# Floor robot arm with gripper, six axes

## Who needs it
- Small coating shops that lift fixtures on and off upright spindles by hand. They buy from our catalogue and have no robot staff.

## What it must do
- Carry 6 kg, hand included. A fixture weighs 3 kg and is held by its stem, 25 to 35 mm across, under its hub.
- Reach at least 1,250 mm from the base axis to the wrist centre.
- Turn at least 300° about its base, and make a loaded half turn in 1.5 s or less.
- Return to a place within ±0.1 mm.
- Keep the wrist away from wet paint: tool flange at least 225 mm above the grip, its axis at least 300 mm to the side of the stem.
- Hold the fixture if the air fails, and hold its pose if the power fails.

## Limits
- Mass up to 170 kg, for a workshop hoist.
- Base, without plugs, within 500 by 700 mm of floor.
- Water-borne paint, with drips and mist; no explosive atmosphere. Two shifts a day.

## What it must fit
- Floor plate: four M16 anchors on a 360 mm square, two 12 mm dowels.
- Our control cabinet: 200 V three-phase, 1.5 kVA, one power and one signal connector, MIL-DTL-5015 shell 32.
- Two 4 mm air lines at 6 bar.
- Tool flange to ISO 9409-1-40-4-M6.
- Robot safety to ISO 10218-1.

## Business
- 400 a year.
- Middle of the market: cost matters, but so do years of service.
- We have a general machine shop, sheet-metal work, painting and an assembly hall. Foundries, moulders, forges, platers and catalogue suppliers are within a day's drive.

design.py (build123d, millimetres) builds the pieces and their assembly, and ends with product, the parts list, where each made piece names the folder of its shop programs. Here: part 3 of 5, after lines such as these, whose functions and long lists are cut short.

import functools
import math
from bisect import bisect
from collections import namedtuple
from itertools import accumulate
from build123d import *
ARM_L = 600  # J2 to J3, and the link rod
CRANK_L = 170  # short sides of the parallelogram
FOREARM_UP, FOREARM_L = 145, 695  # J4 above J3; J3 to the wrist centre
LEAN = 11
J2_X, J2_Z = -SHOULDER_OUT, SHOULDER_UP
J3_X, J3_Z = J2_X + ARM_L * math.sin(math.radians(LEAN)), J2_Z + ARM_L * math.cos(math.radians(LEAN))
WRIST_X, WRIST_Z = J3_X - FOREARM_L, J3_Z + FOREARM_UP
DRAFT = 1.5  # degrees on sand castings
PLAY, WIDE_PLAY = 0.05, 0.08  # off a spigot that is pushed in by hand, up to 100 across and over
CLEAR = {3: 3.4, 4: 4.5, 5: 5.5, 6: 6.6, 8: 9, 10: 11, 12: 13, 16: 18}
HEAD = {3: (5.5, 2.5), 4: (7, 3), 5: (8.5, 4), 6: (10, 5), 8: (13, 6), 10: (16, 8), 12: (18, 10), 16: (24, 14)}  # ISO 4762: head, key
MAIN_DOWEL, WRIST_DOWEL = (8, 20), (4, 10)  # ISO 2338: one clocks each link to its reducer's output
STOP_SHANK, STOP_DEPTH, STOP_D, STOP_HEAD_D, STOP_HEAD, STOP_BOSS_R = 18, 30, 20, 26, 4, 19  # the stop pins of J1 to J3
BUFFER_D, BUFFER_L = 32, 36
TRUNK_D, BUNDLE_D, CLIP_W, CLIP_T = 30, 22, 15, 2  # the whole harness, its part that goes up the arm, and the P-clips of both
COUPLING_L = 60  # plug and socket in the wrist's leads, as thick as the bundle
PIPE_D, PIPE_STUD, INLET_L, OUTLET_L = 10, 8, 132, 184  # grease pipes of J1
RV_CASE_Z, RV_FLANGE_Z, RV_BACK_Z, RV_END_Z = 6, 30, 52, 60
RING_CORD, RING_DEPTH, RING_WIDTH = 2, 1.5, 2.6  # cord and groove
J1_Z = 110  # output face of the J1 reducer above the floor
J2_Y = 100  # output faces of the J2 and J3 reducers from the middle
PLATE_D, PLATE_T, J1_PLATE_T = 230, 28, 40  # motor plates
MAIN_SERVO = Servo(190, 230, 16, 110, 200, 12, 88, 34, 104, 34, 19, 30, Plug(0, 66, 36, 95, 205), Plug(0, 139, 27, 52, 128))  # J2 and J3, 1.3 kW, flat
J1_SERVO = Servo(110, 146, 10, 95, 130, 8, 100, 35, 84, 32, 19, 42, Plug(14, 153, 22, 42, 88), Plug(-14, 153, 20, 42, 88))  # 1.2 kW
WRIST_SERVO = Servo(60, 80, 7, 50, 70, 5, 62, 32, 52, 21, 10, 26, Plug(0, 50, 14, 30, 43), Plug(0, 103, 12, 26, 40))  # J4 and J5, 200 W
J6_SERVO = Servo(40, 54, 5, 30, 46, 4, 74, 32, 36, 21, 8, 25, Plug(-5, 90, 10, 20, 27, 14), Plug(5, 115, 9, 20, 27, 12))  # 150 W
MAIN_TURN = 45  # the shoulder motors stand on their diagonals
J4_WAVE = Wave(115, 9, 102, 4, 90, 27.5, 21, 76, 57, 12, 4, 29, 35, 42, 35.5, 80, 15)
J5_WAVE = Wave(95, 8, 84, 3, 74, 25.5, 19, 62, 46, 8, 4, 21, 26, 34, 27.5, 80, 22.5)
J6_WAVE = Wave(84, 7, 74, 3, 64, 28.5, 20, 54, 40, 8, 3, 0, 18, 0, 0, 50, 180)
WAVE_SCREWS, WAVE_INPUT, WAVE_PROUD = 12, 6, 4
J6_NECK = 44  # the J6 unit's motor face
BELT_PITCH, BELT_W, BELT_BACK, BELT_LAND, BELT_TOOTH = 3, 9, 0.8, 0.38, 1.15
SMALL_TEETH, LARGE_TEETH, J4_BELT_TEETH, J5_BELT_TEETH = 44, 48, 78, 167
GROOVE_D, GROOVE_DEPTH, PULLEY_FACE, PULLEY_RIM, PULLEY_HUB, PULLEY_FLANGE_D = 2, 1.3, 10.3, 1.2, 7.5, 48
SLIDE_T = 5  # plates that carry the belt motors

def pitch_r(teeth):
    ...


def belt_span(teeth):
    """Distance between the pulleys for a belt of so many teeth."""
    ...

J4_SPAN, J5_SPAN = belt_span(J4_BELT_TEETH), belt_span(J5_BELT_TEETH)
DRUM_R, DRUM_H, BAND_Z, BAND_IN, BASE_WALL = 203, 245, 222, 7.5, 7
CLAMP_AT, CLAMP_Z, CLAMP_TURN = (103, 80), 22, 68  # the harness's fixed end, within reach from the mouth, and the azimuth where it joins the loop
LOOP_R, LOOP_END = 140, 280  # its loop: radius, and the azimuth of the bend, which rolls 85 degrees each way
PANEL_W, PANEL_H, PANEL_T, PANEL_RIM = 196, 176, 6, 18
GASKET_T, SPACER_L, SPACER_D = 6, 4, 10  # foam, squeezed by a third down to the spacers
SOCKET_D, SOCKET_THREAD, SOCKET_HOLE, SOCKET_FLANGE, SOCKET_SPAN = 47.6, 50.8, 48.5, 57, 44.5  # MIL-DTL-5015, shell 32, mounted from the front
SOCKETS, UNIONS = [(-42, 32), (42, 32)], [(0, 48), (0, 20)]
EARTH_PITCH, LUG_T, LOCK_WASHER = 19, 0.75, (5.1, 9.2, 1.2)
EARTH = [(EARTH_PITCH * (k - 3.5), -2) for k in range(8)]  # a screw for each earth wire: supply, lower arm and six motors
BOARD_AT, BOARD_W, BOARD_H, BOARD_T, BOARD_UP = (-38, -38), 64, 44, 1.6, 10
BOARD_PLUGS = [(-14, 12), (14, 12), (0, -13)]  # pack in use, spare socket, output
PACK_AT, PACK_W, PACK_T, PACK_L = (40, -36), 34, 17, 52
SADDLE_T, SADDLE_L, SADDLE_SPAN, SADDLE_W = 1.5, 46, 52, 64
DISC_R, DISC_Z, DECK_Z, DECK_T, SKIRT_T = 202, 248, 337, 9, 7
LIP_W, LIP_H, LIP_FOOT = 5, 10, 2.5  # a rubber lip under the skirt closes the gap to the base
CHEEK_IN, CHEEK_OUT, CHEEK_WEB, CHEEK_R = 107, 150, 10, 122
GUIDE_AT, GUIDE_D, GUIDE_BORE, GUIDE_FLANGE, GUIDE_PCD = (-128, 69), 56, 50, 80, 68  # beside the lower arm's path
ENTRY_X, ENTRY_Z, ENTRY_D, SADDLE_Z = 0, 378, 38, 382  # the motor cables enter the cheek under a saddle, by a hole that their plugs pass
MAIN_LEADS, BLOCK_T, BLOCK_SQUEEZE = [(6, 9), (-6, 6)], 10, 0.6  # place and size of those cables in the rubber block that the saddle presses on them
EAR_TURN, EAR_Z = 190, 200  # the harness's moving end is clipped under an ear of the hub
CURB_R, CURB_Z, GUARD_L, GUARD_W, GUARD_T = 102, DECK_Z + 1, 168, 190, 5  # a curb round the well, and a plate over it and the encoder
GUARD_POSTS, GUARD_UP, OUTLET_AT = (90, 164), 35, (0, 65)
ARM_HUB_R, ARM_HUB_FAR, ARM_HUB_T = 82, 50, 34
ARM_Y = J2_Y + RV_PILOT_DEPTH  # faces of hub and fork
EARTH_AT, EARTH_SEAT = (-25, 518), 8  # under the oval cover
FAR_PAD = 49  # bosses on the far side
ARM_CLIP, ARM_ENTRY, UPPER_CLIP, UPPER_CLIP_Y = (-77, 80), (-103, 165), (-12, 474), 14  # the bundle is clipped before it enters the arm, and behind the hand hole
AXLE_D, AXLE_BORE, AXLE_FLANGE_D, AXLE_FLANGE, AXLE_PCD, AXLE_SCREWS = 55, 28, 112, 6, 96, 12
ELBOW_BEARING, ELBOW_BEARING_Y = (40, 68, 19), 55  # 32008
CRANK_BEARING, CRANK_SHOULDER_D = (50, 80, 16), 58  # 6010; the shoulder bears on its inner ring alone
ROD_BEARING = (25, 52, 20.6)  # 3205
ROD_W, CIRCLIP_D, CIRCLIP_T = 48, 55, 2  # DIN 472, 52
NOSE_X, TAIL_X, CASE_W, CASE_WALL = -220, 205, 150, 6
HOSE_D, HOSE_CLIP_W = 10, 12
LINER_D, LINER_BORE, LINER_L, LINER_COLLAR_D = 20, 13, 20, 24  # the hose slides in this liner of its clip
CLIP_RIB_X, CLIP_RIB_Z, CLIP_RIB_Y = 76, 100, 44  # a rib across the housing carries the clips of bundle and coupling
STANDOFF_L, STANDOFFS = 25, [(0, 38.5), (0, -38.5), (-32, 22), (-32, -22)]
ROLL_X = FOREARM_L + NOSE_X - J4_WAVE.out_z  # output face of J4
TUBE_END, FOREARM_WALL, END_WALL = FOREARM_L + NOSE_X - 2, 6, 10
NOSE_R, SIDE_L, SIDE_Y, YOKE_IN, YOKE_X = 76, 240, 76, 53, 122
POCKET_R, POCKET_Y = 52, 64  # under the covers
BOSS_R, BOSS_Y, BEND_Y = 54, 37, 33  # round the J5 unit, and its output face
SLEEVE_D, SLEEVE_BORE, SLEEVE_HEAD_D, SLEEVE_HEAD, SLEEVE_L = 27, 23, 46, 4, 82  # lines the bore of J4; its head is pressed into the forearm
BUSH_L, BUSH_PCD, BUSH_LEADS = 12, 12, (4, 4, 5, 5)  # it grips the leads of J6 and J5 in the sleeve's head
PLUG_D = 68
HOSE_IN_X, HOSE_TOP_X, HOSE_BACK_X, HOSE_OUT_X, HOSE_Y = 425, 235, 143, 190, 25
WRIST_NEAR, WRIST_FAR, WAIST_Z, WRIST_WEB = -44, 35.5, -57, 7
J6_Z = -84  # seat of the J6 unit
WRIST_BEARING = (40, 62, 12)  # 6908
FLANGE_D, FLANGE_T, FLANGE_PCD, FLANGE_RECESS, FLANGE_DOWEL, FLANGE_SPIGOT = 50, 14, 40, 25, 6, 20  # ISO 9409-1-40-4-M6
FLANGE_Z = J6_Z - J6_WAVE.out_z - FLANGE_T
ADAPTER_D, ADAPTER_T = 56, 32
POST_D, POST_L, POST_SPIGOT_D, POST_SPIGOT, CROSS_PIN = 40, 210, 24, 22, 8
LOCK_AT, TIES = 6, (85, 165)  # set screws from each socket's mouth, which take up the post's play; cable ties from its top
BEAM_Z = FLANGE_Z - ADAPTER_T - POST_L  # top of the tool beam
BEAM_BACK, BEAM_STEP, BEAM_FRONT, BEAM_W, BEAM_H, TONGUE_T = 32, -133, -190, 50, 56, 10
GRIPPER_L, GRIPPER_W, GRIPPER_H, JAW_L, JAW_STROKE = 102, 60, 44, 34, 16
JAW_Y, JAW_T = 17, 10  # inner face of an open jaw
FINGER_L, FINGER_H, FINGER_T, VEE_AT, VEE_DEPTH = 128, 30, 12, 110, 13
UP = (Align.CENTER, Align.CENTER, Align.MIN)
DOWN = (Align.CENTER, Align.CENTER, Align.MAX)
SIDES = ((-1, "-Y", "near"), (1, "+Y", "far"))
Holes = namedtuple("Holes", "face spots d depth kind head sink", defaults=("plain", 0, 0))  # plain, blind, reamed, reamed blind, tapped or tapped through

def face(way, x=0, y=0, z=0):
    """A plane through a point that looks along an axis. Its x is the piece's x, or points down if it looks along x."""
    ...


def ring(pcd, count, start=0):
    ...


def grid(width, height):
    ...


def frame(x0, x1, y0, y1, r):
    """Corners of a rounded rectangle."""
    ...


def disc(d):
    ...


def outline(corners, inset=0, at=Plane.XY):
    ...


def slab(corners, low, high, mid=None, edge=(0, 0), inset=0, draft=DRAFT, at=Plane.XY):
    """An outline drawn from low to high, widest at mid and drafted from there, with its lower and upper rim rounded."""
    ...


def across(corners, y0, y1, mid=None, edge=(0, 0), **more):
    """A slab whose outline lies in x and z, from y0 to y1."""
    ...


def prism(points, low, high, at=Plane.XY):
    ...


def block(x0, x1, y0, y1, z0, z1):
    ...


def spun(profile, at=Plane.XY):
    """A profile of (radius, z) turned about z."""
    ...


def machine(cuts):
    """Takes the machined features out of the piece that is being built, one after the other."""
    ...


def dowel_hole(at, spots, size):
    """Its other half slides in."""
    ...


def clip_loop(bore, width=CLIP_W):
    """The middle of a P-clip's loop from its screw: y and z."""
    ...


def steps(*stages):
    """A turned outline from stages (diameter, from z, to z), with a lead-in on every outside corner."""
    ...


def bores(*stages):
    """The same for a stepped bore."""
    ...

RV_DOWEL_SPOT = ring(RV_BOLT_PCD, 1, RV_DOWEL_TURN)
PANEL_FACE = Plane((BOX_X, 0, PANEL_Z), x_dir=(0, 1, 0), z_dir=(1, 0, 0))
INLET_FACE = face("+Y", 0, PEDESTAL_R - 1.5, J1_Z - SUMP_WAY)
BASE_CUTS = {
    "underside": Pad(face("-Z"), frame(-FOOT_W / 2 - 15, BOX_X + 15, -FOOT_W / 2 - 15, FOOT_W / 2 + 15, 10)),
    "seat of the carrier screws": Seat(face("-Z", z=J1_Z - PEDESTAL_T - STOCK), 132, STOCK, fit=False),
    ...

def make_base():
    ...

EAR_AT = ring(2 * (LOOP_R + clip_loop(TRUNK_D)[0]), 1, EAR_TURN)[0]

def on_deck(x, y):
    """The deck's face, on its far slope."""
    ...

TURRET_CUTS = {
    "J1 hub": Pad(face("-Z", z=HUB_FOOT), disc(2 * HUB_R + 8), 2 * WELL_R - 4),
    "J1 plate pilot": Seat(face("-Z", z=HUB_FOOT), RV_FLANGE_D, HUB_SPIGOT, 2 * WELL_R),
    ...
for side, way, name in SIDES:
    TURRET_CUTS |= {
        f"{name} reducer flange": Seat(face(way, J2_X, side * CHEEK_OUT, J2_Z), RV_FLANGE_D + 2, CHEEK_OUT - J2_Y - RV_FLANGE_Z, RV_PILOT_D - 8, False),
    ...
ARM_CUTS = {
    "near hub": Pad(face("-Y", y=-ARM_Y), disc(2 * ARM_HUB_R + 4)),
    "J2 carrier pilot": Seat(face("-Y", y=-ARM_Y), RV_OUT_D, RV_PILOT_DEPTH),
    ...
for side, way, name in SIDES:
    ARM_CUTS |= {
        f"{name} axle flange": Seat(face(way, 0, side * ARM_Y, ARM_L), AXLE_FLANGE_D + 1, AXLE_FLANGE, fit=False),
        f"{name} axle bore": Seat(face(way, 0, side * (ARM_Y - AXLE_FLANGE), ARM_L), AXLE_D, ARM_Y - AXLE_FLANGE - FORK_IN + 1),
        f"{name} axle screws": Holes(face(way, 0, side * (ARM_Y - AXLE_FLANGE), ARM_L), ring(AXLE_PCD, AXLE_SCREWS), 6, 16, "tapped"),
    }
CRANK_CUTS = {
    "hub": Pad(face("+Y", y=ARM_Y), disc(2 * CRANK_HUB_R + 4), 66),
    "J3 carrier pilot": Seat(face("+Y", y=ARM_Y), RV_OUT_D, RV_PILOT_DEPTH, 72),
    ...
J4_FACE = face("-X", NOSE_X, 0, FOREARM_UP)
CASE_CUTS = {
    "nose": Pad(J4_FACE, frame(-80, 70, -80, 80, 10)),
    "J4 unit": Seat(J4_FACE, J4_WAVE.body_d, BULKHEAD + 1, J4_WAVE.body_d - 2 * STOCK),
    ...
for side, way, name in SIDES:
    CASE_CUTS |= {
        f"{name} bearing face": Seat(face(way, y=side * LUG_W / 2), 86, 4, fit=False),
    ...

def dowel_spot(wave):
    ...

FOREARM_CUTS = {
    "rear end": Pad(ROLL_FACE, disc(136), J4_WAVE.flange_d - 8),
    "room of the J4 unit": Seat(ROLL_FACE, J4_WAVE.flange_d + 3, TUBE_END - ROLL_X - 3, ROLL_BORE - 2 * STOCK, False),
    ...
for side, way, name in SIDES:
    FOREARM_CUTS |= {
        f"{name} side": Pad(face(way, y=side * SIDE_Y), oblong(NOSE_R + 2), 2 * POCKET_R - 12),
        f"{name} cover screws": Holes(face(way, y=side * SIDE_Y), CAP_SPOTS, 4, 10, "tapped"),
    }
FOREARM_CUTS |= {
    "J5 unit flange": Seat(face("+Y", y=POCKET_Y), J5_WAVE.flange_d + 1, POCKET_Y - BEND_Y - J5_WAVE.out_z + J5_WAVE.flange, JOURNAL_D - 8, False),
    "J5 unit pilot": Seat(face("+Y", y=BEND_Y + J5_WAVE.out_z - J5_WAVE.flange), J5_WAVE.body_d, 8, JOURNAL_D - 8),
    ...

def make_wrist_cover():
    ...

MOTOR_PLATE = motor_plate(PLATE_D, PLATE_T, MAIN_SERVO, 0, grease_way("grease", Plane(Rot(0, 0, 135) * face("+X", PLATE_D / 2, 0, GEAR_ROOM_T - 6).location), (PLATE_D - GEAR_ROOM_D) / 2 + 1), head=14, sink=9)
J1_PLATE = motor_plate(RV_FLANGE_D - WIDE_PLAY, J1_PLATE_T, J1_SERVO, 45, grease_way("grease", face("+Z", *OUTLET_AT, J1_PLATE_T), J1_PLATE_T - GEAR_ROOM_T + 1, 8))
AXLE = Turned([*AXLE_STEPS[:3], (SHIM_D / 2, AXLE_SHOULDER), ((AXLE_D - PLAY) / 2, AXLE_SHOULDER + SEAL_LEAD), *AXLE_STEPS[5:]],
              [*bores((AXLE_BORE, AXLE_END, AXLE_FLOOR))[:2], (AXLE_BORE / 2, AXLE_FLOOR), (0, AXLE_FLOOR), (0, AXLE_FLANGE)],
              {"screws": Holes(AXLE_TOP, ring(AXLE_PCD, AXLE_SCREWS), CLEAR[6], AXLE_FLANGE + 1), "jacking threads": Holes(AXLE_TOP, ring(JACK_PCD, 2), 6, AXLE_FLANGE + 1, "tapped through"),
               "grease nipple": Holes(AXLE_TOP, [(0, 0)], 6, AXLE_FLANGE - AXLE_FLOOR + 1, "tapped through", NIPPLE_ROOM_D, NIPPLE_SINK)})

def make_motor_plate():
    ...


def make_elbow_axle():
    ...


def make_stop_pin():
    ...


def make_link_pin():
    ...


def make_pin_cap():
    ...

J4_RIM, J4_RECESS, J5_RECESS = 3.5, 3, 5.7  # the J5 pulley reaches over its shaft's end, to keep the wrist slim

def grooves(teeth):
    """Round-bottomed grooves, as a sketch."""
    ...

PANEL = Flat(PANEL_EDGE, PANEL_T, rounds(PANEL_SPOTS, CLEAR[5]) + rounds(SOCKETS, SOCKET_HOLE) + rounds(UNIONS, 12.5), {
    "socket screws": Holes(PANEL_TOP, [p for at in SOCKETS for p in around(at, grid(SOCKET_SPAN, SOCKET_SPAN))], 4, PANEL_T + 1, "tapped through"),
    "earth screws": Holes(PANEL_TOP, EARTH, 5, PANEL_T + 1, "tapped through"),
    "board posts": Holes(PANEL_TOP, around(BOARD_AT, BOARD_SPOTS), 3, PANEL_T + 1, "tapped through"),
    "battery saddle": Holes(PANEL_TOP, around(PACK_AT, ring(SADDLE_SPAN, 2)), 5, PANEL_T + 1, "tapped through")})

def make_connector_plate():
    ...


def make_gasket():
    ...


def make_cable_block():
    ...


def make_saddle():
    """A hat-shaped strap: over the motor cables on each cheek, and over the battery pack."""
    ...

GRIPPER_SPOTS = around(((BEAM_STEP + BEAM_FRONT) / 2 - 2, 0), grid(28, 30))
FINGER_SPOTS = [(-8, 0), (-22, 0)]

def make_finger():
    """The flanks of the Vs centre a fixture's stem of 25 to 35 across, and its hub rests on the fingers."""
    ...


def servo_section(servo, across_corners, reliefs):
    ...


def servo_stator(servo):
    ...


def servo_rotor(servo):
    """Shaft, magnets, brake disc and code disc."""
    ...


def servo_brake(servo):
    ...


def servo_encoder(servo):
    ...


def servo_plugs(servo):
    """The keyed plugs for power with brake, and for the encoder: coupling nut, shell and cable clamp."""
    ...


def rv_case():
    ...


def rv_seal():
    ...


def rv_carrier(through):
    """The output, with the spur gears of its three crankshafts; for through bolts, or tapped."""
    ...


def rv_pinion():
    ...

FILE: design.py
HUB_SCREW = Holes(face("+X", J6_WAVE.shaft_d / 2 + 3, 0, -J6_WAVE.depth - WAVE_INPUT / 2), [(0, 0)], 3, 8.6, "tapped through")


def wave_holes(wave):
    """The tapped holes of a strain-wave unit's housing, output and input."""
    housing = {}
    if wave is J4_WAVE:
        housing = {"posts": Holes(face("-Z", z=-wave.depth), STANDOFFS, 5, 10, "tapped")}
    if wave is J6_WAVE:
        housing = {"motor": Holes(face("-Z", z=-J6_NECK), ring(J6_SERVO.pcd, 2, 45), 4, 9, "tapped")}
    output = {"screws": Holes(face("+Z", z=wave.out_z), ring(wave.out_pcd, wave.out_n, 22.5 * (wave is J6_WAVE)), wave.out_screw, 8, "tapped"),
              "dowel": dowel_hole(face("+Z", z=wave.out_z), dowel_spot(wave), WRIST_DOWEL)}
    return housing, output, {"screws": Holes(face("-Z", z=-wave.depth - WAVE_INPUT), ring(wave.in_pcd, 6), 3, WAVE_INPUT, "tapped through") if wave.bore else HUB_SCREW}


def wave_housing(wave):
    body, top, way = wave.body_d - PLAY, wave.out_z - WAVE_PROUD, wave.shaft_d / 2 + 0.05
    with BuildPart() as housing:
        add(spun([*steps((body, -wave.depth, 0), (wave.flange_d, 0, wave.flange), (body, wave.flange, top)), (wave.out_d / 2 + 0.05, top), (wave.out_d / 2 + 0.05, 2), (way, 2), (way, -wave.depth)]))
        with Locations(*ring(wave.pcd, WAVE_SCREWS)):
            Hole(CLEAR[wave.screw] / 2)
        if wave is J6_WAVE:  # the motor's flange
            extrude(Pos(0, 0, -J6_NECK) * servo_section(J6_SERVO, J6_SERVO.across + 2, False), amount=J6_NECK - wave.depth)
            add([slab(disc(J6_SERVO.pilot), -J6_NECK, -wave.depth), slab(disc(4), 0, wave.body_d, at=HUB_SCREW.face)], mode=Mode.SUBTRACT)
        machine(wave_holes(wave)[0])
    return housing.part


def wave_output(wave):
    """The flexspline's flange, on its crossed roller bearing."""
    inside = [(wave.shaft_d / 2 + 0.45, z) for z in (wave.out_z, 2.1)] if wave.bore else [(FLANGE_SPIGOT / 2, wave.out_z), (FLANGE_SPIGOT / 2, wave.out_z - 4), (0, wave.out_z - 4), (0, 2.1)]
    with BuildPart() as output:
        add(spun([*steps((wave.out_d - PLAY, 2.1, wave.out_z)), *inside]))
        machine(wave_holes(wave)[1])
    return output.part


def wave_input(wave):
    """The wave generator's shaft: hollow, or bored with a flat for the motor."""
    low, r = -wave.depth - WAVE_INPUT, J6_SERVO.shaft_d / 2
    with BuildPart() as shaft:
        if wave.bore:
            add(spun([*steps((wave.in_d, low, -wave.depth - 0.1), (wave.shaft_d, -wave.depth - 0.1, wave.out_z - 1)), (wave.bore / 2, wave.out_z - 1), (wave.bore / 2, low)]))
        else:
            add(spun([(0, low), *steps((wave.shaft_d + 6, low, -wave.depth - 0.1), (wave.shaft_d, -wave.depth - 0.1, 1.9)), (0, 1.9)]))
            add(slab(disc(2 * r + 0.02), low, J6_SERVO.shaft - J6_NECK + 1).cut(block(r - 0.49, r + 1, -r, r, low, 0)), mode=Mode.SUBTRACT)
        machine(wave_holes(wave)[2])
    return shaft.part


# ================================================================ bought: belts, pulleys, bearings
def belt(teeth):
    """Round the driven pulley at the origin and the motor's pulley on +x; it stands on z = 0."""
    span, r1, r2 = belt_span(teeth), pitch_r(LARGE_TEETH), pitch_r(SMALL_TEETH)
    line = outline([(0, 0, r1), (span, 0, r2)])
    inside = []
    for k in range(teeth):
        for along, depth in ((-1, 0), (-0.5, BELT_TOOTH), (0.5, BELT_TOOTH), (1, 0)):
            at = (k + 0.5 + along / BELT_PITCH) / teeth
            inside.append(line.position_at(at) + Vector(0, 0, 1).cross(line.tangent_at(at)) * (BELT_LAND + depth))
    with BuildPart() as loop:
        extrude(Face(outline([(0, 0, r1), (span, 0, r2)], -BELT_BACK), [Wire.make_polygon(inside)]), amount=BELT_W, dir=(0, 0, 1))
    return loop.part


def motor_pulley():
    """The hub's end on z = 0."""
    low, r, rim = PULLEY_HUB + PULLEY_RIM, pitch_r(SMALL_TEETH) - BELT_LAND, 22.5
    with BuildPart() as pulley:
        add(spun([(5, 0), (14, 0), (14, PULLEY_HUB), (rim, PULLEY_HUB), (rim, low), (r, low), (r, low + PULLEY_FACE), (rim, low + PULLEY_FACE), (rim, low + PULLEY_FACE + PULLEY_RIM), (5, low + PULLEY_FACE + PULLEY_RIM)]))
        extrude(Pos(0, 0, low) * grooves(SMALL_TEETH), amount=PULLEY_FACE, mode=Mode.SUBTRACT)
        machine(PULLEY_SCREW)
    return pulley.part


PULLEY_SCREW = {"set screw": Holes(face("+X", 14, 0, PULLEY_HUB / 2), [(0, 0)], 5, 10, "tapped through")}


def ball_rings(bore, outside, width):
    """Inner ring with its raceway, and outer ring with its balls and seals; they stand on z = 0."""
    split, mid, ball = bore / 2 + 0.16 * (outside - bore), width / 2, 0.06 * (outside - bore)
    race = [(split, 0), (split, mid - ball), (split - ball, mid), (split, mid + ball), (split, width)]
    return spun([*race, *bores((bore, 0, width))[::-1]]), spun([*steps((outside, 0, width)), *((r + 0.03, z) for r, z in race[::-1])])


# Taper roller bearing 32008 of the elbow
TAPER_BORE = 40  # bore
TAPER_OD = 68  # outside diameter
TAPER_T = 19  # width in all, back to back
TAPER_B = 19  # width of the inner ring
TAPER_CW = 14.5  # width of the outer ring
TAPER_RI = 1  # inner ring: corner radius at the back, smallest
TAPER_RO = 1.0  # outer ring: corner radius at the back, smallest
TAPER_ROLLER = 6.6  # roller diameter, middle
TAPER_N = 22  # rollers
TAPER_ANGLE = 13.856  # outer raceway from the axis
TAPER_LEAN = 12.358  # roller axis from the shaft's axis
TAPER_APEX = -114.304  # height where the cones meet
TAPER_S = 126.157  # from there to the roller's middle


def make_taper_outer_ring():
    slope = math.tan(math.radians(TAPER_ANGLE))
    with BuildPart() as ring:
        Cylinder(TAPER_OD / 2, TAPER_CW, align=(Align.CENTER, Align.CENTER, Align.MIN))
        fillet(ring.edges().filter_by(GeomType.CIRCLE).sort_by(Axis.Z)[0], TAPER_RO)
        Cone(0.04 - TAPER_APEX * slope, 0.04 + (TAPER_CW - TAPER_APEX) * slope, TAPER_CW, align=(Align.CENTER, Align.CENTER, Align.MIN), mode=Mode.SUBTRACT)
    return ring.part


def make_taper_inner_ring():
    half = math.radians(TAPER_ANGLE - TAPER_LEAN)  # the roller's own taper
    slope = math.tan(math.radians(TAPER_LEAN) - half)
    long = 0.68 * TAPER_B
    low, high = TAPER_T - 0.87 * TAPER_B, TAPER_T - 0.19 * TAPER_B  # the raceway lies between two ribs
    r_low, r_high = (low - TAPER_APEX) * slope + 0.05, (high - TAPER_APEX) * slope + 0.05
    cage = (TAPER_BORE + TAPER_OD) / 4 + 0.2 * TAPER_ROLLER
    flare = 0.41 * TAPER_B * math.tan(math.radians(TAPER_LEAN))
    with BuildPart() as ring:
        with Locations((0, 0, (low + high) / 2)):
            Cone(cage - flare, cage + flare, 0.82 * TAPER_B)
            Cone(cage - flare - 0.12 * TAPER_ROLLER, cage + flare - 0.12 * TAPER_ROLLER, 0.82 * TAPER_B, mode=Mode.SUBTRACT)
        with Locations(*[Rot(0, 0, 360 * k / TAPER_N) * Pos(0, 0, TAPER_APEX) * Rot(0, TAPER_LEAN, 0) * Pos(0, 0, TAPER_S) for k in range(TAPER_N)]):
            Cone((TAPER_S - long / 2) * math.tan(half), (TAPER_S + long / 2) * math.tan(half), long)
        with BuildSketch(Plane.XZ):
            Polygon((TAPER_BORE / 2, TAPER_T - TAPER_B), (r_low + 0.12 * TAPER_ROLLER, TAPER_T - TAPER_B), (r_low + 0.12 * TAPER_ROLLER, low), (r_low, low), (r_high, high),
                    (r_high + 0.35 * TAPER_ROLLER, high), (r_high + 0.35 * TAPER_ROLLER, TAPER_T), (TAPER_BORE / 2, TAPER_T), align=None)
        revolve(axis=Axis.Z)
        fillet(ring.edges().filter_by(GeomType.CIRCLE).group_by(Axis.Z)[-1].sort_by(SortBy.RADIUS)[0], TAPER_RI)
    return ring.part


def circlip():
    with BuildPart() as clip:
        with BuildSketch():
            Circle(CIRCLIP_D / 2)
            with Locations((1, 0)):
                Circle(CIRCLIP_D / 2 - 3.8, mode=Mode.SUBTRACT)
            with Locations((CIRCLIP_D / 2, 0)):
                Rectangle(14, 12, mode=Mode.SUBTRACT)
        extrude(amount=CIRCLIP_T)
    return clip.part


def shaft_seal(bore, outside, width):
    """Its open side on z = 0."""
    r, rim = bore / 2, outside / 2 + 0.15
    return spun([(rim - 0.6, 0), (rim, 1), (rim, width), (r + 0.8, width), (r - 0.2, 2), (r + 1, 1), (r + 3, 1), (r + 3, width - 2), (rim - 2, width - 2), (rim - 2, 0)])


def end_cap(d, width):
    """Its closed side on z = 0."""
    rim = d / 2 + 0.15
    return spun([(0, 0), (rim - 0.6, 0), (rim, 1), (rim, width), (rim - 2, width), (rim - 2, 1.5), (0, 1.5)])


def turret_lip():
    """A strip stuck under the turret's skirt; its lip, drawn bent, leans on the base's rim."""
    r, foot, tip = DISC_R - 1, DISC_Z - LIP_FOOT, DISC_Z - LIP_H
    rim = DRUM_R - BAND_IN - (tip - BAND_Z + 5) * math.tan(math.radians(DRAFT))
    return spun([(r, DISC_Z), (r, foot), (r - LIP_W + 2.3, foot), (rim + 1.6, tip), (rim - 0.2, tip), (r - LIP_W, foot), (r - LIP_W, DISC_Z)])


def o_ring(bore):
    return Solid.make_torus((bore + RING_CORD) / 2, RING_CORD / 2)


# ================================================================ bought: fasteners and fittings; each bears on z = 0
def hexagon(flats, low, high):
    return prism(ring(flats / math.cos(math.pi / 6), 6), low, high)


@functools.cache
def screw(d, length):
    """ISO 4762."""
    head, key = HEAD[d]
    tip = min(0.12 * d, 0.6)
    with BuildPart() as bolt:
        add(spun([(0, -length), (d / 2 - tip, -length), (d / 2, tip - length), (d / 2, 0), (head / 2, 0), (head / 2, 0.9 * d), (0.45 * head, d), (0, d)]))
        add(hexagon(key, 0.45 * d, d), mode=Mode.SUBTRACT)
    return bolt.part


def set_screw(d, length):
    return spun([(0, -length), (d / 2 - 0.6, -length), (d / 2, 0.6 - length), (d / 2, 0), (0, 0)]).cut(hexagon(d / 2, -0.4 * length, 0))


def thin_nut(d, flats):
    """ISO 4035."""
    corner = flats / 2 / math.cos(math.pi / 6)
    bevel = (corner - flats / 2) * 0.8
    return hexagon(flats, 0, d / 2) & spun([(d / 2, 0), (flats / 2, 0), (corner + 0.1, bevel), (corner + 0.1, d / 2 - bevel), (flats / 2, d / 2), (d / 2, d / 2)])


def washer(bore, outside, t):
    return spun([(bore / 2, 0), (outside / 2, 0), (outside / 2, t), (bore / 2, t)])


def dowel(d, length):
    return spun([(0, 0), *steps((d, 0, length)), (0, length)])


def standoff(d, flats, length, stud):
    with BuildPart() as post:
        add(hexagon(flats, 0, length))
        Cylinder(d / 2, stud, align=DOWN)
        with Locations((0, 0, length)):
            Cylinder(d / 2, min(length - 2, 12), align=DOWN, mode=Mode.SUBTRACT)
    return post.part


def fitting(thread, stud, flats, d, length, bore):
    """A threaded stud, a hexagon and a round body, bored through: gland, union, push-in fitting, grease nipple."""
    with BuildPart() as body:
        Cylinder(thread / 2, stud, align=DOWN)
        add(hexagon(flats, 0, 0.3 * flats))
        add(slab(disc(d), 0.25 * flats, length, edge=(0, d / 6)))
        Hole(bore / 2)
    return body.part


def grease_pipe(length):
    """An M8 stud, a tube, and a hexagon that is tapped M6."""
    with BuildPart() as pipe:
        Cylinder(4, PIPE_STUD, align=DOWN)
        Cylinder(PIPE_D / 2, length, align=UP)
        add(hexagon(12, length - 8, length))
        Hole(2)
        with Locations((0, 0, length)):
            Cylinder(3, 11, align=DOWN, mode=Mode.SUBTRACT)
    return pipe.part


# Eye bolt DIN 580
EYE_D = 12  # thread, major diameter
EYE_PITCH = 1.75  # thread pitch
EYE_L = 20.5  # thread length below the collar
EYE_COLLAR = 30  # collar diameter
EYE_E = 10  # collar height
EYE_OUTER = 54  # ring, outer diameter
EYE_INNER = 30  # ring, inner diameter
EYE_H = 53  # from the seat to the ring's top


def make_eye_bolt():
    wire = (EYE_OUTER - EYE_INNER) / 2
    middle = EYE_H - EYE_OUTER / 2
    with BuildPart() as bolt:
        Cylinder(EYE_D / 2, EYE_L, align=(Align.CENTER, Align.CENTER, Align.MAX))
        chamfer(bolt.faces().sort_by(Axis.Z)[0].edges(), EYE_PITCH * 0.6)
        # the collar rises as a cone into the ring
        Cylinder(EYE_COLLAR / 2, 0.45 * EYE_E, align=(Align.CENTER, Align.CENTER, Align.MIN))
        with Locations((0, 0, 0.45 * EYE_E)):
            Cone(0.49 * EYE_COLLAR, 0.28 * wire, 0.55 * EYE_E, align=(Align.CENTER, Align.CENTER, Align.MIN))
        with Locations(Location((0, 0, middle), (90, 0, 0))):
            Torus(EYE_OUTER / 2 - wire / 2, wire / 2)
    return bolt.part


def p_clip(bore, width, screw_d):
    """Its loop lies on -y, with its axis along x."""
    y, z = clip_loop(bore, width)
    with BuildPart() as clip:
        add(washer(CLEAR[screw_d], width, CLIP_T))
        add(block(-width / 2, width / 2, y + 3, -0.7 * screw_d, 0.5, CLIP_T))
        add(face("+X", -width / 2, y, z) * washer(bore, bore + 5, width))
    return clip.part


def grommet(hole, lip, squeeze):
    """A slit sleeve with two ribs, which stand so far beyond the hole's wall."""
    r, wall = hole / 2, 2 * squeeze + 1.3
    ribs = [point for z in (-2, -6) for point in ((r, z), (r + squeeze, z), (r, z - 3))]
    return spun([(r - wall, 2), (r - 1, 3), (r + lip, 2.5), (r + lip, 0), (r, 0), *ribs, (r - wall, -10)])


def earth_lug(angled):
    """A crimped ring; the wire leaves along +x, or upward if it is angled."""
    with BuildPart() as lug:
        add([washer(5.3, 8, LUG_T), block(3, 8, -2, 2, 0, LUG_T)])
        add([block(7, 7 + LUG_T, -2, 2, 0, 5), face("+Z", 9, 0, 4) * washer(2, 4.3, 10)] if angled else face("+X", 7, 0, 2.2) * washer(2, 4.3, 10))
    return lug.part


def lead_coupling():
    """A round plug in its socket, along z about their middle."""
    r, end = BUNDLE_D / 2, COUPLING_L / 2
    return spun([(0, -end), (r - 3, -end), (r - 1, 8 - end), (r - 1, -12), (r, -11), (r, 11), (r - 1, 12), (r - 1, end - 8), (r - 3, end), (0, end)])


def lead_bush():
    """A slit rubber insert with a hole for each lead."""
    with BuildPart() as bush:
        add(dowel(SLEEVE_BORE + 2, BUSH_L))
        add([slab([(x, y, d / 2)], 0, BUSH_L) for (x, y), d in zip(ring(BUSH_PCD, 4), BUSH_LEADS)], mode=Mode.SUBTRACT)
    return bush.part

def cable_tie():
    """Round the post and the two air tubes on its +x side."""
    held = [(0, 0, POST_D / 2), (POST_D / 2 + 4, 0, 5)]
    with BuildPart() as tie:
        extrude(Face(outline(held, -1.3), [outline(held)]), amount=4.8, dir=(0, 0, 1))
        add(block(-3, 3, POST_D / 2 + 0.6, POST_D / 2 + 6, -1.5, 6.3))
    return tie.part


def socket(pins):
    """A flanged, keyed round socket."""
    with BuildPart() as shell:
        add(slab(frame(-SOCKET_FLANGE / 2, SOCKET_FLANGE / 2, -SOCKET_FLANGE / 2, SOCKET_FLANGE / 2, 5), 0, 3))
        add([slab(disc(SOCKET_D), -18, 0), slab(disc(SOCKET_THREAD), 0, 22)])
        add(slab(disc(SOCKET_D - 3), 8, 22).cut(block(-1.5, 1.5, SOCKET_D / 2 - 4, SOCKET_D, 8, 22)), mode=Mode.SUBTRACT)
        with Locations((0, 0, 8)), Locations(*ring(28, pins * 5 // 8), *ring(16, pins * 3 // 8)):
            Cylinder(0.8, 10, align=UP)
        with Locations(*grid(SOCKET_SPAN, SOCKET_SPAN)):
            Hole(CLEAR[4] / 2)
    return shell.part


def battery_pack():
    """Two cells between end caps; the saddle lies between the caps."""
    with BuildPart() as pack:
        add(across(frame(-PACK_W / 2, PACK_W / 2, 0, PACK_T, PACK_T / 2 - 1), -PACK_L / 2, PACK_L / 2))
        add([across(frame(-PACK_W / 2 - 1, PACK_W / 2 + 1, 0, PACK_T + 1.5, 3), side * (SADDLE_L / 2 + 0.2), side * (PACK_L / 2 + 1)) for side in (-1, 1)])
    return pack.part


def blanking_plug():
    r = PLUG_D / 2
    return spun([(0, 2), (r + 4, 2), (r + 4, 0), (r + 0.2, 0), (r + 0.2, -FOREARM_WALL - 1), (r + 1.6, -FOREARM_WALL - 1), (r - 2, -FOREARM_WALL - 6), (r - 3, -FOREARM_WALL - 6), (r - 3, 0), (0, 0)])


# ================================================================ bought: air gripper; its middle plane on z = 0, its back on x = 0
GRIPPER_TAPS = {"screws": Holes(face("-Z", -BEAM_STEP, 0, -GRIPPER_H / 2), GRIPPER_SPOTS, 5, 9, "tapped"), "ports": Holes(face("+Y", y=GRIPPER_W / 2), [(-14, -9), (-14, 9)], 5, 6, "tapped")}
JAW_TAPS = {"screws": Holes(face("+Y", -GRIPPER_L - 2, JAW_Y + JAW_T), FINGER_SPOTS, 5, JAW_T + 1, "tapped through")}


def jaw_foot(y0, y1, play):
    half = [(-GRIPPER_L - 1, 8 + play), (6 - play - GRIPPER_L, 8 + play), (6 - play - GRIPPER_L, 14 + play), (14 + play - GRIPPER_L, 14 + play)]
    return prism([*half, *((x, -z) for x, z in half[::-1])], -y1, -y0, Plane.XZ)


def gripper_body():
    with BuildPart() as body:
        add(slab(frame(-GRIPPER_H / 2, GRIPPER_H / 2, -GRIPPER_W / 2, GRIPPER_W / 2, 3), -GRIPPER_L, 0, at=face("+X")))
        for x in (-38, -72):  # sensor band, and the seam of the guide
            add(block(x - 1, x + 1, -40, 40, -30, 30).cut(block(x - 1, x + 1, 1 - GRIPPER_W / 2, GRIPPER_W / 2 - 1, 1 - GRIPPER_H / 2, GRIPPER_H / 2 - 1)), mode=Mode.SUBTRACT)
        add([jaw_foot(JAW_Y - JAW_STROKE, JAW_Y + JAW_T, 0.05), jaw_foot(-JAW_Y - JAW_T, JAW_STROKE - JAW_Y, 0.05)], mode=Mode.SUBTRACT)
        machine(GRIPPER_TAPS)
    return body.part


def gripper_jaw():
    with BuildPart() as jaw:
        add(block(-GRIPPER_L - JAW_L, -GRIPPER_L - 0.1, JAW_Y, JAW_Y + JAW_T, -FINGER_H / 2, FINGER_H / 2))
        add(jaw_foot(JAW_Y, JAW_Y + JAW_T, 0))
        machine(JAW_TAPS)
    return jaw.part


# ================================================================ where the links and drives stand
ARM = Pos(J2_X, 0, J2_Z) * Rot(0, LEAN, 0)
CRANK = Pos(J2_X, 0, J2_Z)
ROD = Pos(J2_X + CRANK_L, 0, J2_Z) * Rot(0, LEAN, 0)
ELBOW = Pos(J3_X, 0, J3_Z)
WRIST = Pos(WRIST_X, 0, WRIST_Z)
HOME = Location()


def place(way, x=0, y=0, z=0):
    return face(way, x, y, z).location


def over(link, holes, lift=0):
    """A place over each of these holes, for a screw whose head bears lift above their face or counterbore."""
    return [link * holes.face.location * Pos(x, y, lift - holes.sink) for x, y in holes.spots]


J1_UNIT = Pos(0, 0, J1_Z)
MAIN_UNITS = [place(way, J2_X, side * J2_Y, J2_Z) for side, way, _ in SIDES]
UNITS = [J1_UNIT, *MAIN_UNITS]
CARRIERS = [ARM * place("-Y", y=-J2_Y), CRANK * place("+Y", y=J2_Y)]
PLATES = [unit * Pos(0, 0, RV_BACK_Z) for unit in MAIN_UNITS]
J1_PLATE_AT = J1_UNIT * Pos(0, 0, RV_BACK_Z)
J1_MOTOR = J1_PLATE_AT * Pos(0, 0, J1_PLATE_T) * Rot(0, 0, 180)
INLET, OUTLET = INLET_FACE.location, over(J1_PLATE_AT, J1_PLATE.cuts["grease port"])[0]
MAIN_MOTORS = [plate * Pos(0, 0, PLATE_T) * Rot(0, 0, side * MAIN_TURN) for plate, (side, _, _) in zip(PLATES, SIDES)]
PINIONS = [J1_UNIT * Rot(0, 0, 180), *(unit * Rot(0, 0, side * MAIN_TURN) for unit, (side, _, _) in zip(MAIN_UNITS, SIDES))]
SADDLES = [place(way, ENTRY_X, side * CHEEK_OUT, SADDLE_Z) for side, way, _ in SIDES]
BLOCKS = [place("+Z", ENTRY_X, side * CHEEK_OUT, SADDLE_Z + SADDLE_L / 2 - BLOCK_T) * Rot(0, 0, 90 - 90 * side) for side, _, _ in SIDES]
CLAMPS = [Pos(*CLAMP_AT, CLAMP_Z) * Rot(0, 0, CLAMP_TURN + 90), Pos(*EAR_AT, EAR_Z) * Rot(0, 0, EAR_TURN - 90) * place("-Z")]
CLIPS = [over(HOME, TURRET_CUTS["bundle clip"])[0] * Rot(0, 0, 180), *(over(ARM, ARM_CUTS[name])[0] * Rot(0, 0, -90) for name in ("lower clip", "upper clip")),
         *(at * Rot(0, 0, turn) for at, turn in zip(over(ELBOW, CASE_CUTS["clips"]), (180, 0))), over(WRIST, FOREARM_CUTS["coupling clip"])[0]]  # deck, lower arm twice, elbow twice, forearm
LEAD_COUPLINGS = [at * place("-X", 0, *clip_loop(BUNDLE_D)) for at in CLIPS[4:]]
HOSE_CLIP = over(ELBOW, CASE_CUTS["hose clip"])[0]
LINER_AT = HOSE_CLIP * place("+X", 0, *clip_loop(LINER_D, HOSE_CLIP_W))
STOPS = [over(HOME, TURRET_CUTS["J1 stop seats"])[0], *over(HOME, TURRET_CUTS["J2 stop seats"]), *over(ARM, ARM_CUTS["J3 stop seats"])]
GROMMETS = [on_deck(*GUIDE_AT).location, ARM * ARM_CUTS["cable entry"].face.location]
GUARD_AT = Pos(0, 0, CURB_Z + GUARD_UP)
PANEL_AT = PANEL_FACE.offset(SPACER_L).location
LUGS = [PANEL_AT * place("-Z", x, y) for x, y in EARTH]
ARM_EARTH = over(ARM, ARM_CUTS["earth screw"])[0] * Rot(0, 0, -90)
PACK = PANEL_AT * Pos(*PACK_AT) * Rot(180, 0, 0)
BOARD = PANEL_AT * Pos(*BOARD_AT, -BOARD_UP) * Rot(180, 0, 0)
PINS = [CRANK * Pos(CRANK_L, 0, 0), ELBOW * Pos(CRANK_L, 0, 0)]
AXLES = [ARM * place(way, 0, side * (ARM_Y - AXLE_FLANGE), ARM_L) for side, way, _ in SIDES]
ELBOW_RACES = [ELBOW * place(way, y=side * (ELBOW_BEARING_Y - ELBOW_BEARING[2])) for side, way, _ in SIDES]
CRANK_RACE = ARM * place("+Y", y=ARM_HUB_FAR - CRANK_BEARING[2])
WRIST_RACE = WRIST * place("+Y", y=WRIST_NEAR)

J4_UNIT = ELBOW * J4_FACE.location
J4_BELT_X = NOSE_X + J4_WAVE.depth + WAVE_INPUT - J4_RECESS + J4_RIM  # where the driven pulley's teeth begin
J4_SLIDE_X = NOSE_X + J4_WAVE.depth + STANDOFF_L
J4_PULLEY_AT = ELBOW * place("+X", J4_BELT_X, 0, FOREARM_UP)
J4_SLIDE_AT = ELBOW * place("+X", J4_SLIDE_X, 0, FOREARM_UP)
J4_MOTOR = J4_SLIDE_AT * Pos(J4_SPAN, 0, SLIDE_T) * Rot(0, 0, 90)
J5_UNIT = WRIST * place("-Y", y=BEND_Y + J5_WAVE.out_z)
J5_BELT_Y = BEND_Y + J5_WAVE.out_z + J5_WAVE.depth + WAVE_INPUT - J5_RECESS + PULLEY_RIM
J5_PULLEY_AT = WRIST * place("+Y", y=J5_BELT_Y)
J5_SLIDE_AT = WRIST * place("+Y", J5_SPAN, POCKET_Y)
J5_MOTOR = WRIST * place("-Y", J5_SPAN, POCKET_Y)
BELT_MOTORS = [J4_MOTOR, J5_MOTOR]
MOTOR_PULLEYS = [J4_MOTOR * Pos(0, 0, J4_BELT_X + PULLEY_FACE + PULLEY_RIM + PULLEY_HUB - J4_SLIDE_X - SLIDE_T) * Rot(180, 0, 0),
                 J5_MOTOR * Pos(0, 0, POCKET_Y + PULLEY_RIM + PULLEY_HUB - J5_BELT_Y) * Rot(180, 0, 0)]
J6_UNIT = WRIST * place("-Z", z=J6_Z)
BUSH = WRIST * place("+X", ROLL_X - SLEEVE_HEAD + 1)
J6_MOTOR = WRIST * Pos(0, 0, J6_Z + J6_NECK)
CAPS = [WRIST * place(way, y=side * SIDE_Y) for side, way, _ in SIDES]
FLANGE = J6_UNIT * Pos(0, 0, J6_WAVE.out_z)
ADAPTER_AT = FLANGE * Pos(0, 0, FLANGE_T)
POST_AT = ADAPTER_AT * Pos(0, 0, ADAPTER_T)
BEAM = WRIST * Pos(0, 0, BEAM_Z)
GRIPPER = BEAM * Pos(BEAM_STEP, 0, TONGUE_T - BEAM_H + GRIPPER_H / 2)
JAWS = [GRIPPER, GRIPPER * Rot(180, 0, 0)]
FINGERS = [jaw * JAW_TAPS["screws"].face.location for jaw in JAWS]
NIPPLES = [INLET * Pos(0, 0, INLET_L), *(over(at, MOTOR_PLATE.cuts["grease port"])[0] for at in PLATES), *(over(at, AXLE.cuts["grease nipple"])[0] for at in AXLES)]
VENTS = [OUTLET * Pos(0, 0, OUTLET_L), over(ARM, ARM_CUTS["grease port"], -2)[0], over(CRANK, CRANK_CUTS["grease port"], -0.5)[0]]


# ================================================================ the harness, and the hoses
def way_point(body, link, point, heading):
    return body, (link * Pos(*point)).position, ((link * Pos(*heading)).position - link.position).normalized()


def on(body, link, *points):
    """Way points (x, y, z, heading) in the frame of a link or a unit."""
    return [way_point(body, link, p[:3], p[3]) for p in points]


def backward(points):
    return [(body, at, -heading) for body, at, heading in points[::-1]]


def strand(trunk, k):
    """The k-th cable of a bundle, counted from its middle outward; those that go furthest lie innermost."""
    r, turn, side, points = 2.8 * math.sqrt(k + 0.5), math.radians(137.5 * k), Vector(0, 0, 1), []
    for body, at, heading in trunk:
        side = (side - heading * side.dot(heading)).normalized()
        points.append((body, at + side * r * math.cos(turn) + heading.cross(side) * r * math.sin(turn), heading))
    return points


def plug_end(body, motor, plug):
    return on(body, motor, ((plug.root + plug.tip) / 2, plug.y, plug.z - plug.angled, (0, 0, 1)) if plug.angled else (plug.tip, plug.y, plug.z, (-1, 0, 0)))


def clipped(body, clip, bore, way=1):
    """Through the loop of a P-clip."""
    return on(body, clip, *((way * x, *clip_loop(bore), (way, 0, 0)) for x in (-CLIP_W / 2, CLIP_W / 2)))


def through(body, at, inside, outside):
    """Out through a gland."""
    return on(body, at, (0, 0, -inside, (0, 0, 1)), (0, 0, outside, (0, 0, 1)))


def cable(d, points, finish="black rubber"):
    return {"d": d, "finish": finish, "through": [[body, [round(v, 1) for v in at], [round(v, 3) for v in heading]] for body, at, heading in points]}


def round_j1(body, clamp, way, *turns):
    """Way points at these azimuths on the circle of the harness's loop, level with a clamp."""
    z = (clamp * Pos(0, *clip_loop(TRUNK_D))).position.Z
    return on(body, HOME, *((x, y, z, (-way * y, way * x, 0)) for turn in turns for x, y in ring(2 * LOOP_R, 1, turn)))


# The harness is clipped on both sides of each joint. J1: a loop in a coil spring guard rolls round the pedestal, half as far as the turret, and stays clear of its own fixed leg.
# J2: a sleeved bow of 560 mm lies between crank and far cheek, and wraps the hub when the arm lies back. J3 to J5: the cables bend and twist near the axis.
J1_LOOP = [*clipped("base", CLAMPS[0], TRUNK_D), *round_j1("base", CLAMPS[0], 1, CLAMP_TURN, 120, 175, 230, LOOP_END), *round_j1("turret", CLAMPS[1], -1, LOOP_END, 235), *clipped("turret", CLAMPS[1], TRUNK_D)]
UP_GUIDE = on("turret", HOME, (*GUIDE_AT, DISC_Z - 6, (0, 0, 1)), (*GUIDE_AT, DECK_Z - 14, (0, 0, 1)))
SHOULDER_BOW = [*clipped("turret", CLIPS[0], BUNDLE_D), *on("turret", HOME, (-375, 90, 470, (-0.1, 0, 1))), *on("lower arm", ARM, (-175, 84, -8, (0.8, -0.1, 0.55))), *clipped("lower arm", CLIPS[1], BUNDLE_D),
                *on("lower arm", ARM, (ARM_ENTRY[0], FAR_PAD - 3, ARM_ENTRY[1], (0, -1, 0.55)))]
IN_ARM = [*on("lower arm", ARM, (-84, -2, 260, (0.2, -0.1, 1))), *clipped("lower arm", CLIPS[2], BUNDLE_D, -1)]
INTO_ELBOW = [*on("elbow", ELBOW, (-22, 0, -25, (0.4, 0, 1)), (4, -8, 55, (0.25, -0.15, 1))), *clipped("elbow", CLIPS[3], BUNDLE_D, -1)]
OVER_RIB = on("elbow", ELBOW, (122, -18, 146, (0, 0, 1)), (70, -8, 178, (-1, 0.1, 0)))
TO_TURRET = on("base", HOME, (235, 46, 85, (-1, 0.3, -0.5))) + J1_LOOP + UP_GUIDE
TO_ARM = TO_TURRET + SHOULDER_BOW + IN_ARM
TO_ELBOW = TO_ARM + INTO_ELBOW
GLANDS = [*over(ELBOW, CASE_CUTS["hose gland"]), *over(WRIST, FOREARM_CUTS["hose inlet"]), over(WRIST, FOREARM_CUTS["hose outlets above"])[1], *over(WRIST, FOREARM_CUTS["hose outlet below"])]
COUPLING = over(WRIST, FOREARM_CUTS["hose outlets above"])[0]
USER_SOCKET = over(ELBOW, CASE_CUTS["user socket"])[0]
AIR_FITTINGS = over(GRIPPER, GRIPPER_TAPS["ports"])
EARTH_WIRE = "#9fc23a plastic"


def from_socket(signal, k):
    x, y = ring(24, 8)[k % 8]
    return on("base", PANEL_AT, (SOCKETS[signal][0] + x, SOCKETS[signal][1] + y, PANEL_T - 18, (0, 0, -1)))


def coupled(body, coupling, end, k):
    """Where the k-th lead meets a coupling: end is -1 toward the base, 1 toward the wrist."""
    return on(body, coupling, (*ring(8, 4)[k], end * COUPLING_L / 2, (0, 0, 1)))


def wrist_leads(signal, kind):
    """J6 and J5: to the coupling in the elbow, and on through J4. Those of J6 have a second coupling under the near wrist cover; from there they are the motor's own."""
    cables = []
    for k in (signal, 2 + signal):
        d, spot = BUSH_LEADS[k], ring(BUSH_PCD, 4)[k]
        cables.append(cable(d, from_socket(signal, k // 2) + strand(TO_ELBOW, k) + on("elbow", ELBOW, (110, 2 * k - 24, CLIP_RIB_Z + 14, (1, 0, 0)), (134 - 2 * k, 0, CLIP_RIB_Z + 14, (0, 1, 0))) + coupled("elbow", LEAD_COUPLINGS[0], -1, k)))
        roll = coupled("elbow", LEAD_COUPLINGS[0], 1, k) + on("elbow", J4_PULLEY_AT, *((*spot, z, (0, 0, -1)) for z in (135, 30))) + on("forearm", BUSH, *((*spot, z, (0, 0, -1)) for z in (BUSH_L, 0)))
        if k > 1:
            cables.append(cable(d, roll + plug_end("forearm", J5_MOTOR, getattr(WRIST_SERVO, kind))))
            continue
        z = 14 + 5 * signal
        cables.append(cable(d, roll + on("forearm", WRIST, (290, -18, z, (-1, -0.3, 0.1)), (228, -50, z + 4, (-0.5, -1, 0)), (186, -80, z - 4, (-1, 0, -0.2))) + coupled("forearm", LEAD_COUPLINGS[1], -1, k)))
        bend = on("forearm", WRIST, (30, -80, 5 * signal, (-1, 0, 0)), (-3, -52, 5 * signal, (0, 1, 0))) + on("wrist", WRIST, (16, -25, 5 * signal, (1, 0.4, 0)), (28, 10 * signal - 8, 18, (-0.1, 0.3, 1)))
        cables.append(cable(d, coupled("forearm", LEAD_COUPLINGS[1], 1, k) + bend + plug_end("wrist", J6_MOTOR, getattr(J6_SERVO, kind))))
    return cables


def motor_cables():
    """Power with brake, and encoder, from the sockets to each motor's plugs."""
    cables = []
    for signal, kind in enumerate(("power", "encoder")):
        def lead(d, k, trunk, branch):
            cables.append(cable(d, from_socket(signal, k // 2) + strand(trunk, k + signal) + branch))

        cables += wrist_leads(signal, kind)
        plug = getattr(WRIST_SERVO, kind)
        lead(5, 4, TO_ELBOW + OVER_RIB, on("elbow", ELBOW, (-30, 35, 158 + 8 * signal, (-1, 0.3, 0))) + on("elbow", J4_MOTOR, (plug.tip + 17, 18, plug.z, (0, -1, 0))) + plug_end("elbow", J4_MOTOR, plug))
        for (side, _, _), motor, at, k in zip(SIDES, MAIN_MOTORS, BLOCKS, (10, 12)):  # low on the deck, under the crank's path
            (offset, d), low = MAIN_LEADS[signal], DECK_Z + 17
            x = ENTRY_X + side * offset
            deck = [(-88, 90 + 8 * signal, low, (1, 0.4, 0))] if side > 0 else [(-114 - 8 * signal, 30, low, (0.1, -1, -0.1)), (-108 - 8 * signal, -14, low - 9, (0.1, -1, 0)), (-70, -96 - 9 * signal, low, (1, -0.6, 0.1))]
            entry = on("turret", HOME, *deck, (x, side * 136, ENTRY_Z - 8, (0.1, side, 0.1))) + on("turret", at, *((offset, PACK_T - (d - BLOCK_SQUEEZE) / 2, z, (0, 0, 1)) for z in (2, BLOCK_T)))
            loop = [(x + 16, side * 192, 442, (0.4, side, 0)), (52, side * 218, 415, (0.25, side * 0.2, -1)), (58, side * 228, 372, (0, 0, -1)), (26, side * 244, 332, (-1, side * 0.3, 0)), (-3, side * 254, 368, (0, 0, 1)),
                    (8, side * 248, 412, (0.1, 0, 1))]
            if signal:
                loop = [(x - 4, side * 188, 434, (-0.1, side, 0)), (-30, side * 250, 420, (-0.1, side, 0))]
            lead(d, k, TO_TURRET, entry + on("turret", HOME, *loop) + plug_end("turret", motor, getattr(MAIN_SERVO, kind)))
        plug = getattr(J1_SERVO, kind)
        lead(8 - 2 * signal, 14, TO_TURRET, on("turret", HOME, (-132, 24 - plug.y, 358, (0.1, -1, 0))) + plug_end("turret", J1_MOTOR, plug))
    return cables


def service_lines():
    """Two air tubes and the user's wires to the elbow, the earth wires, and the battery's leads."""
    lines = []
    for k, (x, y) in enumerate(UNIONS):  # each has a bow of slack in the fork
        way, at, y_out = strand(TO_ELBOW + OVER_RIB, 7 + k), 7 * k, 4.4 * k - 2.2
        bow = on("lower arm", ARM, (-10, at, 502, (1, 0, 0)), (26, at, 499, (1, 0, 0)), (44, at, 515, (0, 0, 1)), (14, at, 533, (-1, 0, 0.2)))
        gland = on("elbow", ELBOW, (-60, y_out - 12, 178, (-1, 0, 0)), (-165, y_out, 181, (-1, 0, 0))) + through("elbow", GLANDS[0] * Pos(0, y_out, 0), 8, 22)
        lines.append(cable(4, on("base", PANEL_AT, (x, y, PANEL_T - 14, (0, 0, -1))) + way[:len(TO_ARM)] + bow + way[len(TO_ARM):] + gland, "#2f74d0 plastic"))
    lines.append(cable(6, from_socket(1, 3) + strand(TO_ELBOW + OVER_RIB, 6) + on("elbow", ELBOW, (-50, 22, 168, (-1, 0.1, -0.1))) + on("elbow", USER_SOCKET, (0, 0, -8, (0, 0, 1)))))
    supply, *motors, to_arm = (on("base", lug, (9, 0, 14, (0, 0, 1))) for lug in LUGS)
    lines.append(cable(2, supply + backward(from_socket(0, 3)), EARTH_WIRE))
    lines += [cable(2, lug + backward(from_socket(0, k)), EARTH_WIRE) for lug, k in zip(motors, (5, 6, 7, 0, 1, 2))]  # each motor cable's earth core
    lines.append(cable(2, to_arm + strand(TO_ARM, 9) + on("lower arm", ARM, (-36, -25, 494, (0, -1, 0)), (EARTH_AT[0], -78, 480, (0, -1, 0.3))) + on("lower arm", ARM_EARTH, (17, 0, 2.2, (-1, 0, 0))), EARTH_WIRE))
    lines += [cable(TRUNK_D, J1_LOOP, "zinc steel"), cable(BUNDLE_D, SHOULDER_BOW)]  # coil spring guard, and braided sleeve
    for pole, finish in ((-1, "red plastic"), (1, "black plastic")):
        plugs = [(x + pole, y, BOARD_T + 7) for x, y in BOARD_PLUGS]
        lines.append(cable(1.5, on("base", PACK, (8 * pole, -PACK_L / 2 - 1, PACK_T / 2, (0, -1, 0)), (-35, -36 - pole, 34, (-1, 0.2, 0.2))) + on("base", BOARD, (*plugs[0], (0, 0, -1))), finish))
        lines.append(cable(1.5, on("base", BOARD, (*plugs[2], (0, 0, 1))) + backward(from_socket(1, 5 + pole)), finish))
    return lines


def tool_hoses():
    """The two air tubes as a twin hose: a slack loop that pays out through the liner as J4 rolls, a loop over the forearm, and a coil at the wrist."""
    roll = (on("elbow", GLANDS[0], (0, 0, 22, (0, 0, 1))) + on("elbow", ELBOW, (-140, -30, 262, (1, -0.5, -0.2)), (-40, -92, 232, (1, -0.2, -0.3)), (22, -104, 185, (-0.3, 0, -1)), (-70, -102, 115, (-1, 0, -0.4)))
            + backward(through("elbow", LINER_AT, LINER_L / 2, LINER_L / 2)) + on("forearm", GLANDS[1], (0, 0, 22, (0, 0, -1))))
    inside = backward(through("forearm", GLANDS[1], 12, 22)) + on("forearm", WRIST, (330, 8, -10, (-1, 0, 0.1))) + through("forearm", COUPLING, 12, 62)
    arch = on("forearm", COUPLING, (0, 0, 62, (0, 0, 1))) + on("forearm", WRIST, ((HOSE_TOP_X + HOSE_BACK_X) / 2 - 4, HOSE_Y, 182, (-1, 0, 0)), (HOSE_BACK_X - 8, HOSE_Y, 132, (0, 0, -1))) + on("forearm", GLANDS[2], (0, 0, 22, (0, 0, -1)))
    down = backward(through("forearm", GLANDS[2], 12, 22)) + on("forearm", WRIST, (HOSE_BACK_X - 2, HOSE_Y, -12, (0, 0, -1))) + through("forearm", GLANDS[3], 12, 22)
    start, end, turns = Vector(HOSE_OUT_X - 22, HOSE_Y, -112), Vector(70, 0, -152), 8
    axis = (end - start).normalized()
    u = axis.cross(Vector(0, 1, 0)).normalized()
    coil = []
    for k in range(4 * turns + 1):
        a = k * math.pi / 2
        radial = u * math.cos(a) + axis.cross(u) * math.sin(a)
        coil.append((*(start + (end - start) * k / (4 * turns) + radial * 22), tuple(axis.cross(radial) + axis * 0.12)))
    post = POST_D / 2 + 4
    spiral = on("forearm", GLANDS[3], (0, 0, 22, (0, 0, 1))) + on("forearm", WRIST, *coil) + on("flange", WRIST, (post, 0, FLANGE_Z - 75, (0, 0, -1)))
    tubes = [on("flange", WRIST, (post, 0, FLANGE_Z - 75, (0, 0, -1)), *((post, 2.2 * side, BEAM_Z + POST_L - z - 5, (0, 0, -1)) for z in TIES), (8, BEAM_W / 2 + 8, BEAM_Z + 4 + 4 * side, (-0.6, 0.3, -1)),
                (-110, BEAM_W / 2 + 34, BEAM_Z - 24 - 9 * side, (-1, 0.3, 0)))
             + on("flange", at, (0, 0, 16, (0, 0, -1))) for side, at in zip((-1, 1), AIR_FITTINGS)]
    return [cable(HOSE_D, roll), cable(8, inside), cable(9, arch), cable(8, down), cable(8, spiral), *(cable(4, tube) for tube in tubes)]


# Supply, all from the controller's cabinet, which is left out. It holds the 10 A breaker and the fuses of the low rails; its stop circuit opens both contactors and drops the 24 V of the brakes.
#   200 V three-phase from six amplifiers, which the controller holds within 1.5 kVA together, and 24 V, 3 A for the brakes, through the power socket. Its 40 pins bear 13 A each: 18 for J1 to J3 (two a phase), 9 for the wrist, 12 for brakes, 1 for earth.
#   5 V, 1 A for the encoders through the signal socket, which takes 34 of its 48 pins for them and 14 for the user's wires; 3.6 V, 0.12 mA from the fused battery pack through the battery board to the encoder pins.
# Motors: J1 5 A (15 A peak) and J2, J3 6 A (18 A peak) on 4 x 1.5 + 2 x 0.5 mm2; J4, J5 1.6 A (4.8 A peak) on 6 x 0.3 mm2; J6 1.2 A (3.6 A peak) on 6 x 0.2 mm2.
#   Each brake shares its motor's cable; each encoder has a screened cable of three pairs (supply, data, battery) to its amplifier's input.
# Earth: 1.5 mm2 from the socket to a screw of its own on the connector plate, whose screws bond the base. The plate is the earth bar: the wire to the lower arm and the earth core of each
#   motor cable have a screw, lug and spring washer each. Turret, elbow housing, forearm and wrist body are earthed through their motors.
CABLES = motor_cables() + service_lines() + tool_hoses()


if __name__ == "__main__":
    case, seal, pinion, plate, carrier, saddle = rv_case(), rv_seal(), rv_pinion(), make_motor_plate(), rv_carrier(True), make_saddle()
    main, small = ([part(servo) for part in (servo_stator, servo_rotor, servo_brake, servo_encoder, servo_plugs)] for servo in (MAIN_SERVO, WRIST_SERVO))
    crank_rings, rod_rings, wrist_rings, elbow_rings = ball_rings(*CRANK_BEARING), ball_rings(*ROD_BEARING), ball_rings(*WRIST_BEARING), (make_taper_inner_ring(), make_taper_outer_ring())
    axle, link_pin, pin_cap, wrist_cover, finger, jaw, pulley = make_elbow_axle(), make_link_pin(), make_pin_cap(), make_wrist_cover(), make_finger(), gripper_jaw(), motor_pulley()
    stop_pin, cable_block = make_stop_pin(), make_cable_block()
    main_dowels = [J1_UNIT * Pos(*RV_DOWEL_SPOT[0]), *(at * Pos(*RV_DOWEL_SPOT[0]) for at in CARRIERS)]
    wrist_dowels = [at * Pos(*dowel_spot(wave)[0], wave.out_z) for at, wave in ((J4_UNIT, J4_WAVE), (J5_UNIT, J5_WAVE), (J6_UNIT, J6_WAVE))]
    assembly = Compound(children=[
        HOME * make_base(),  # Base-1
        *[at * p_clip(TRUNK_D, CLIP_W, 6) for at in CLAMPS],  # Harness clamp
        *[at * p_clip(BUNDLE_D, CLIP_W, 6) for at in CLIPS],  # Bundle clip
        *[at * lead_coupling() for at in LEAD_COUPLINGS],  # Lead coupling
        *[at * Pos(0, 0, CLIP_T) * screw(6, 12) for at in CLAMPS + CLIPS],  # Clamp screw
        *[at * stop_pin for at in STOPS],  # Stop pin
        *[at * washer(STOP_D, BUFFER_D, BUFFER_L) for at in STOPS],  # Buffer
        *[at * Pos(0, 0, -MAIN_DOWEL[1] / 2) * dowel(*MAIN_DOWEL) for at in main_dowels],  # Main dowel
        *[at * Pos(0, 0, -WRIST_DOWEL[1] / 2) * dowel(*WRIST_DOWEL) for at in wrist_dowels],  # Wrist dowel
        INLET * grease_pipe(INLET_L),  # Grease inlet pipe-1
        OUTLET * grease_pipe(OUTLET_L),  # Grease outlet pipe-1
        PANEL_FACE.location * make_gasket(),  # Gasket-1
        PANEL_AT * make_connector_plate(),  # Connector plate-1
        *[at * washer(5.3, SPACER_D, SPACER_L) for at in over(HOME, BASE_CUTS["connector plate"])],  # Spacer
        *[at * screw(5, 20) for at in over(HOME, BASE_CUTS["connector plate"], SPACER_L + PANEL_T)],  # Connector plate screw
        PANEL_AT * Pos(*SOCKETS[0], PANEL_T) * socket(40),  # Power socket-1
        PANEL_AT * Pos(*SOCKETS[1], PANEL_T) * socket(48),  # Signal socket-1
        *[at * screw(4, 8) for at in over(PANEL_AT, PANEL.cuts["socket screws"], 3)],  # Socket screw
        *[PANEL_AT * Pos(x, y, PANEL_T) * fitting(12, 14, 14, 11, 12, 4) for x, y in UNIONS],  # Air union
        *[PANEL_AT * place("-Z", x, y) * thin_nut(12, 18) for x, y in UNIONS],  # Union nut
        *[at * earth_lug(True) for at in LUGS],  # Earth lug
        ARM_EARTH * earth_lug(False),  # Arm earth lug-1
        *[at * Pos(0, 0, LUG_T) * washer(*LOCK_WASHER) for at in (*LUGS, ARM_EARTH)],  # Earth washer
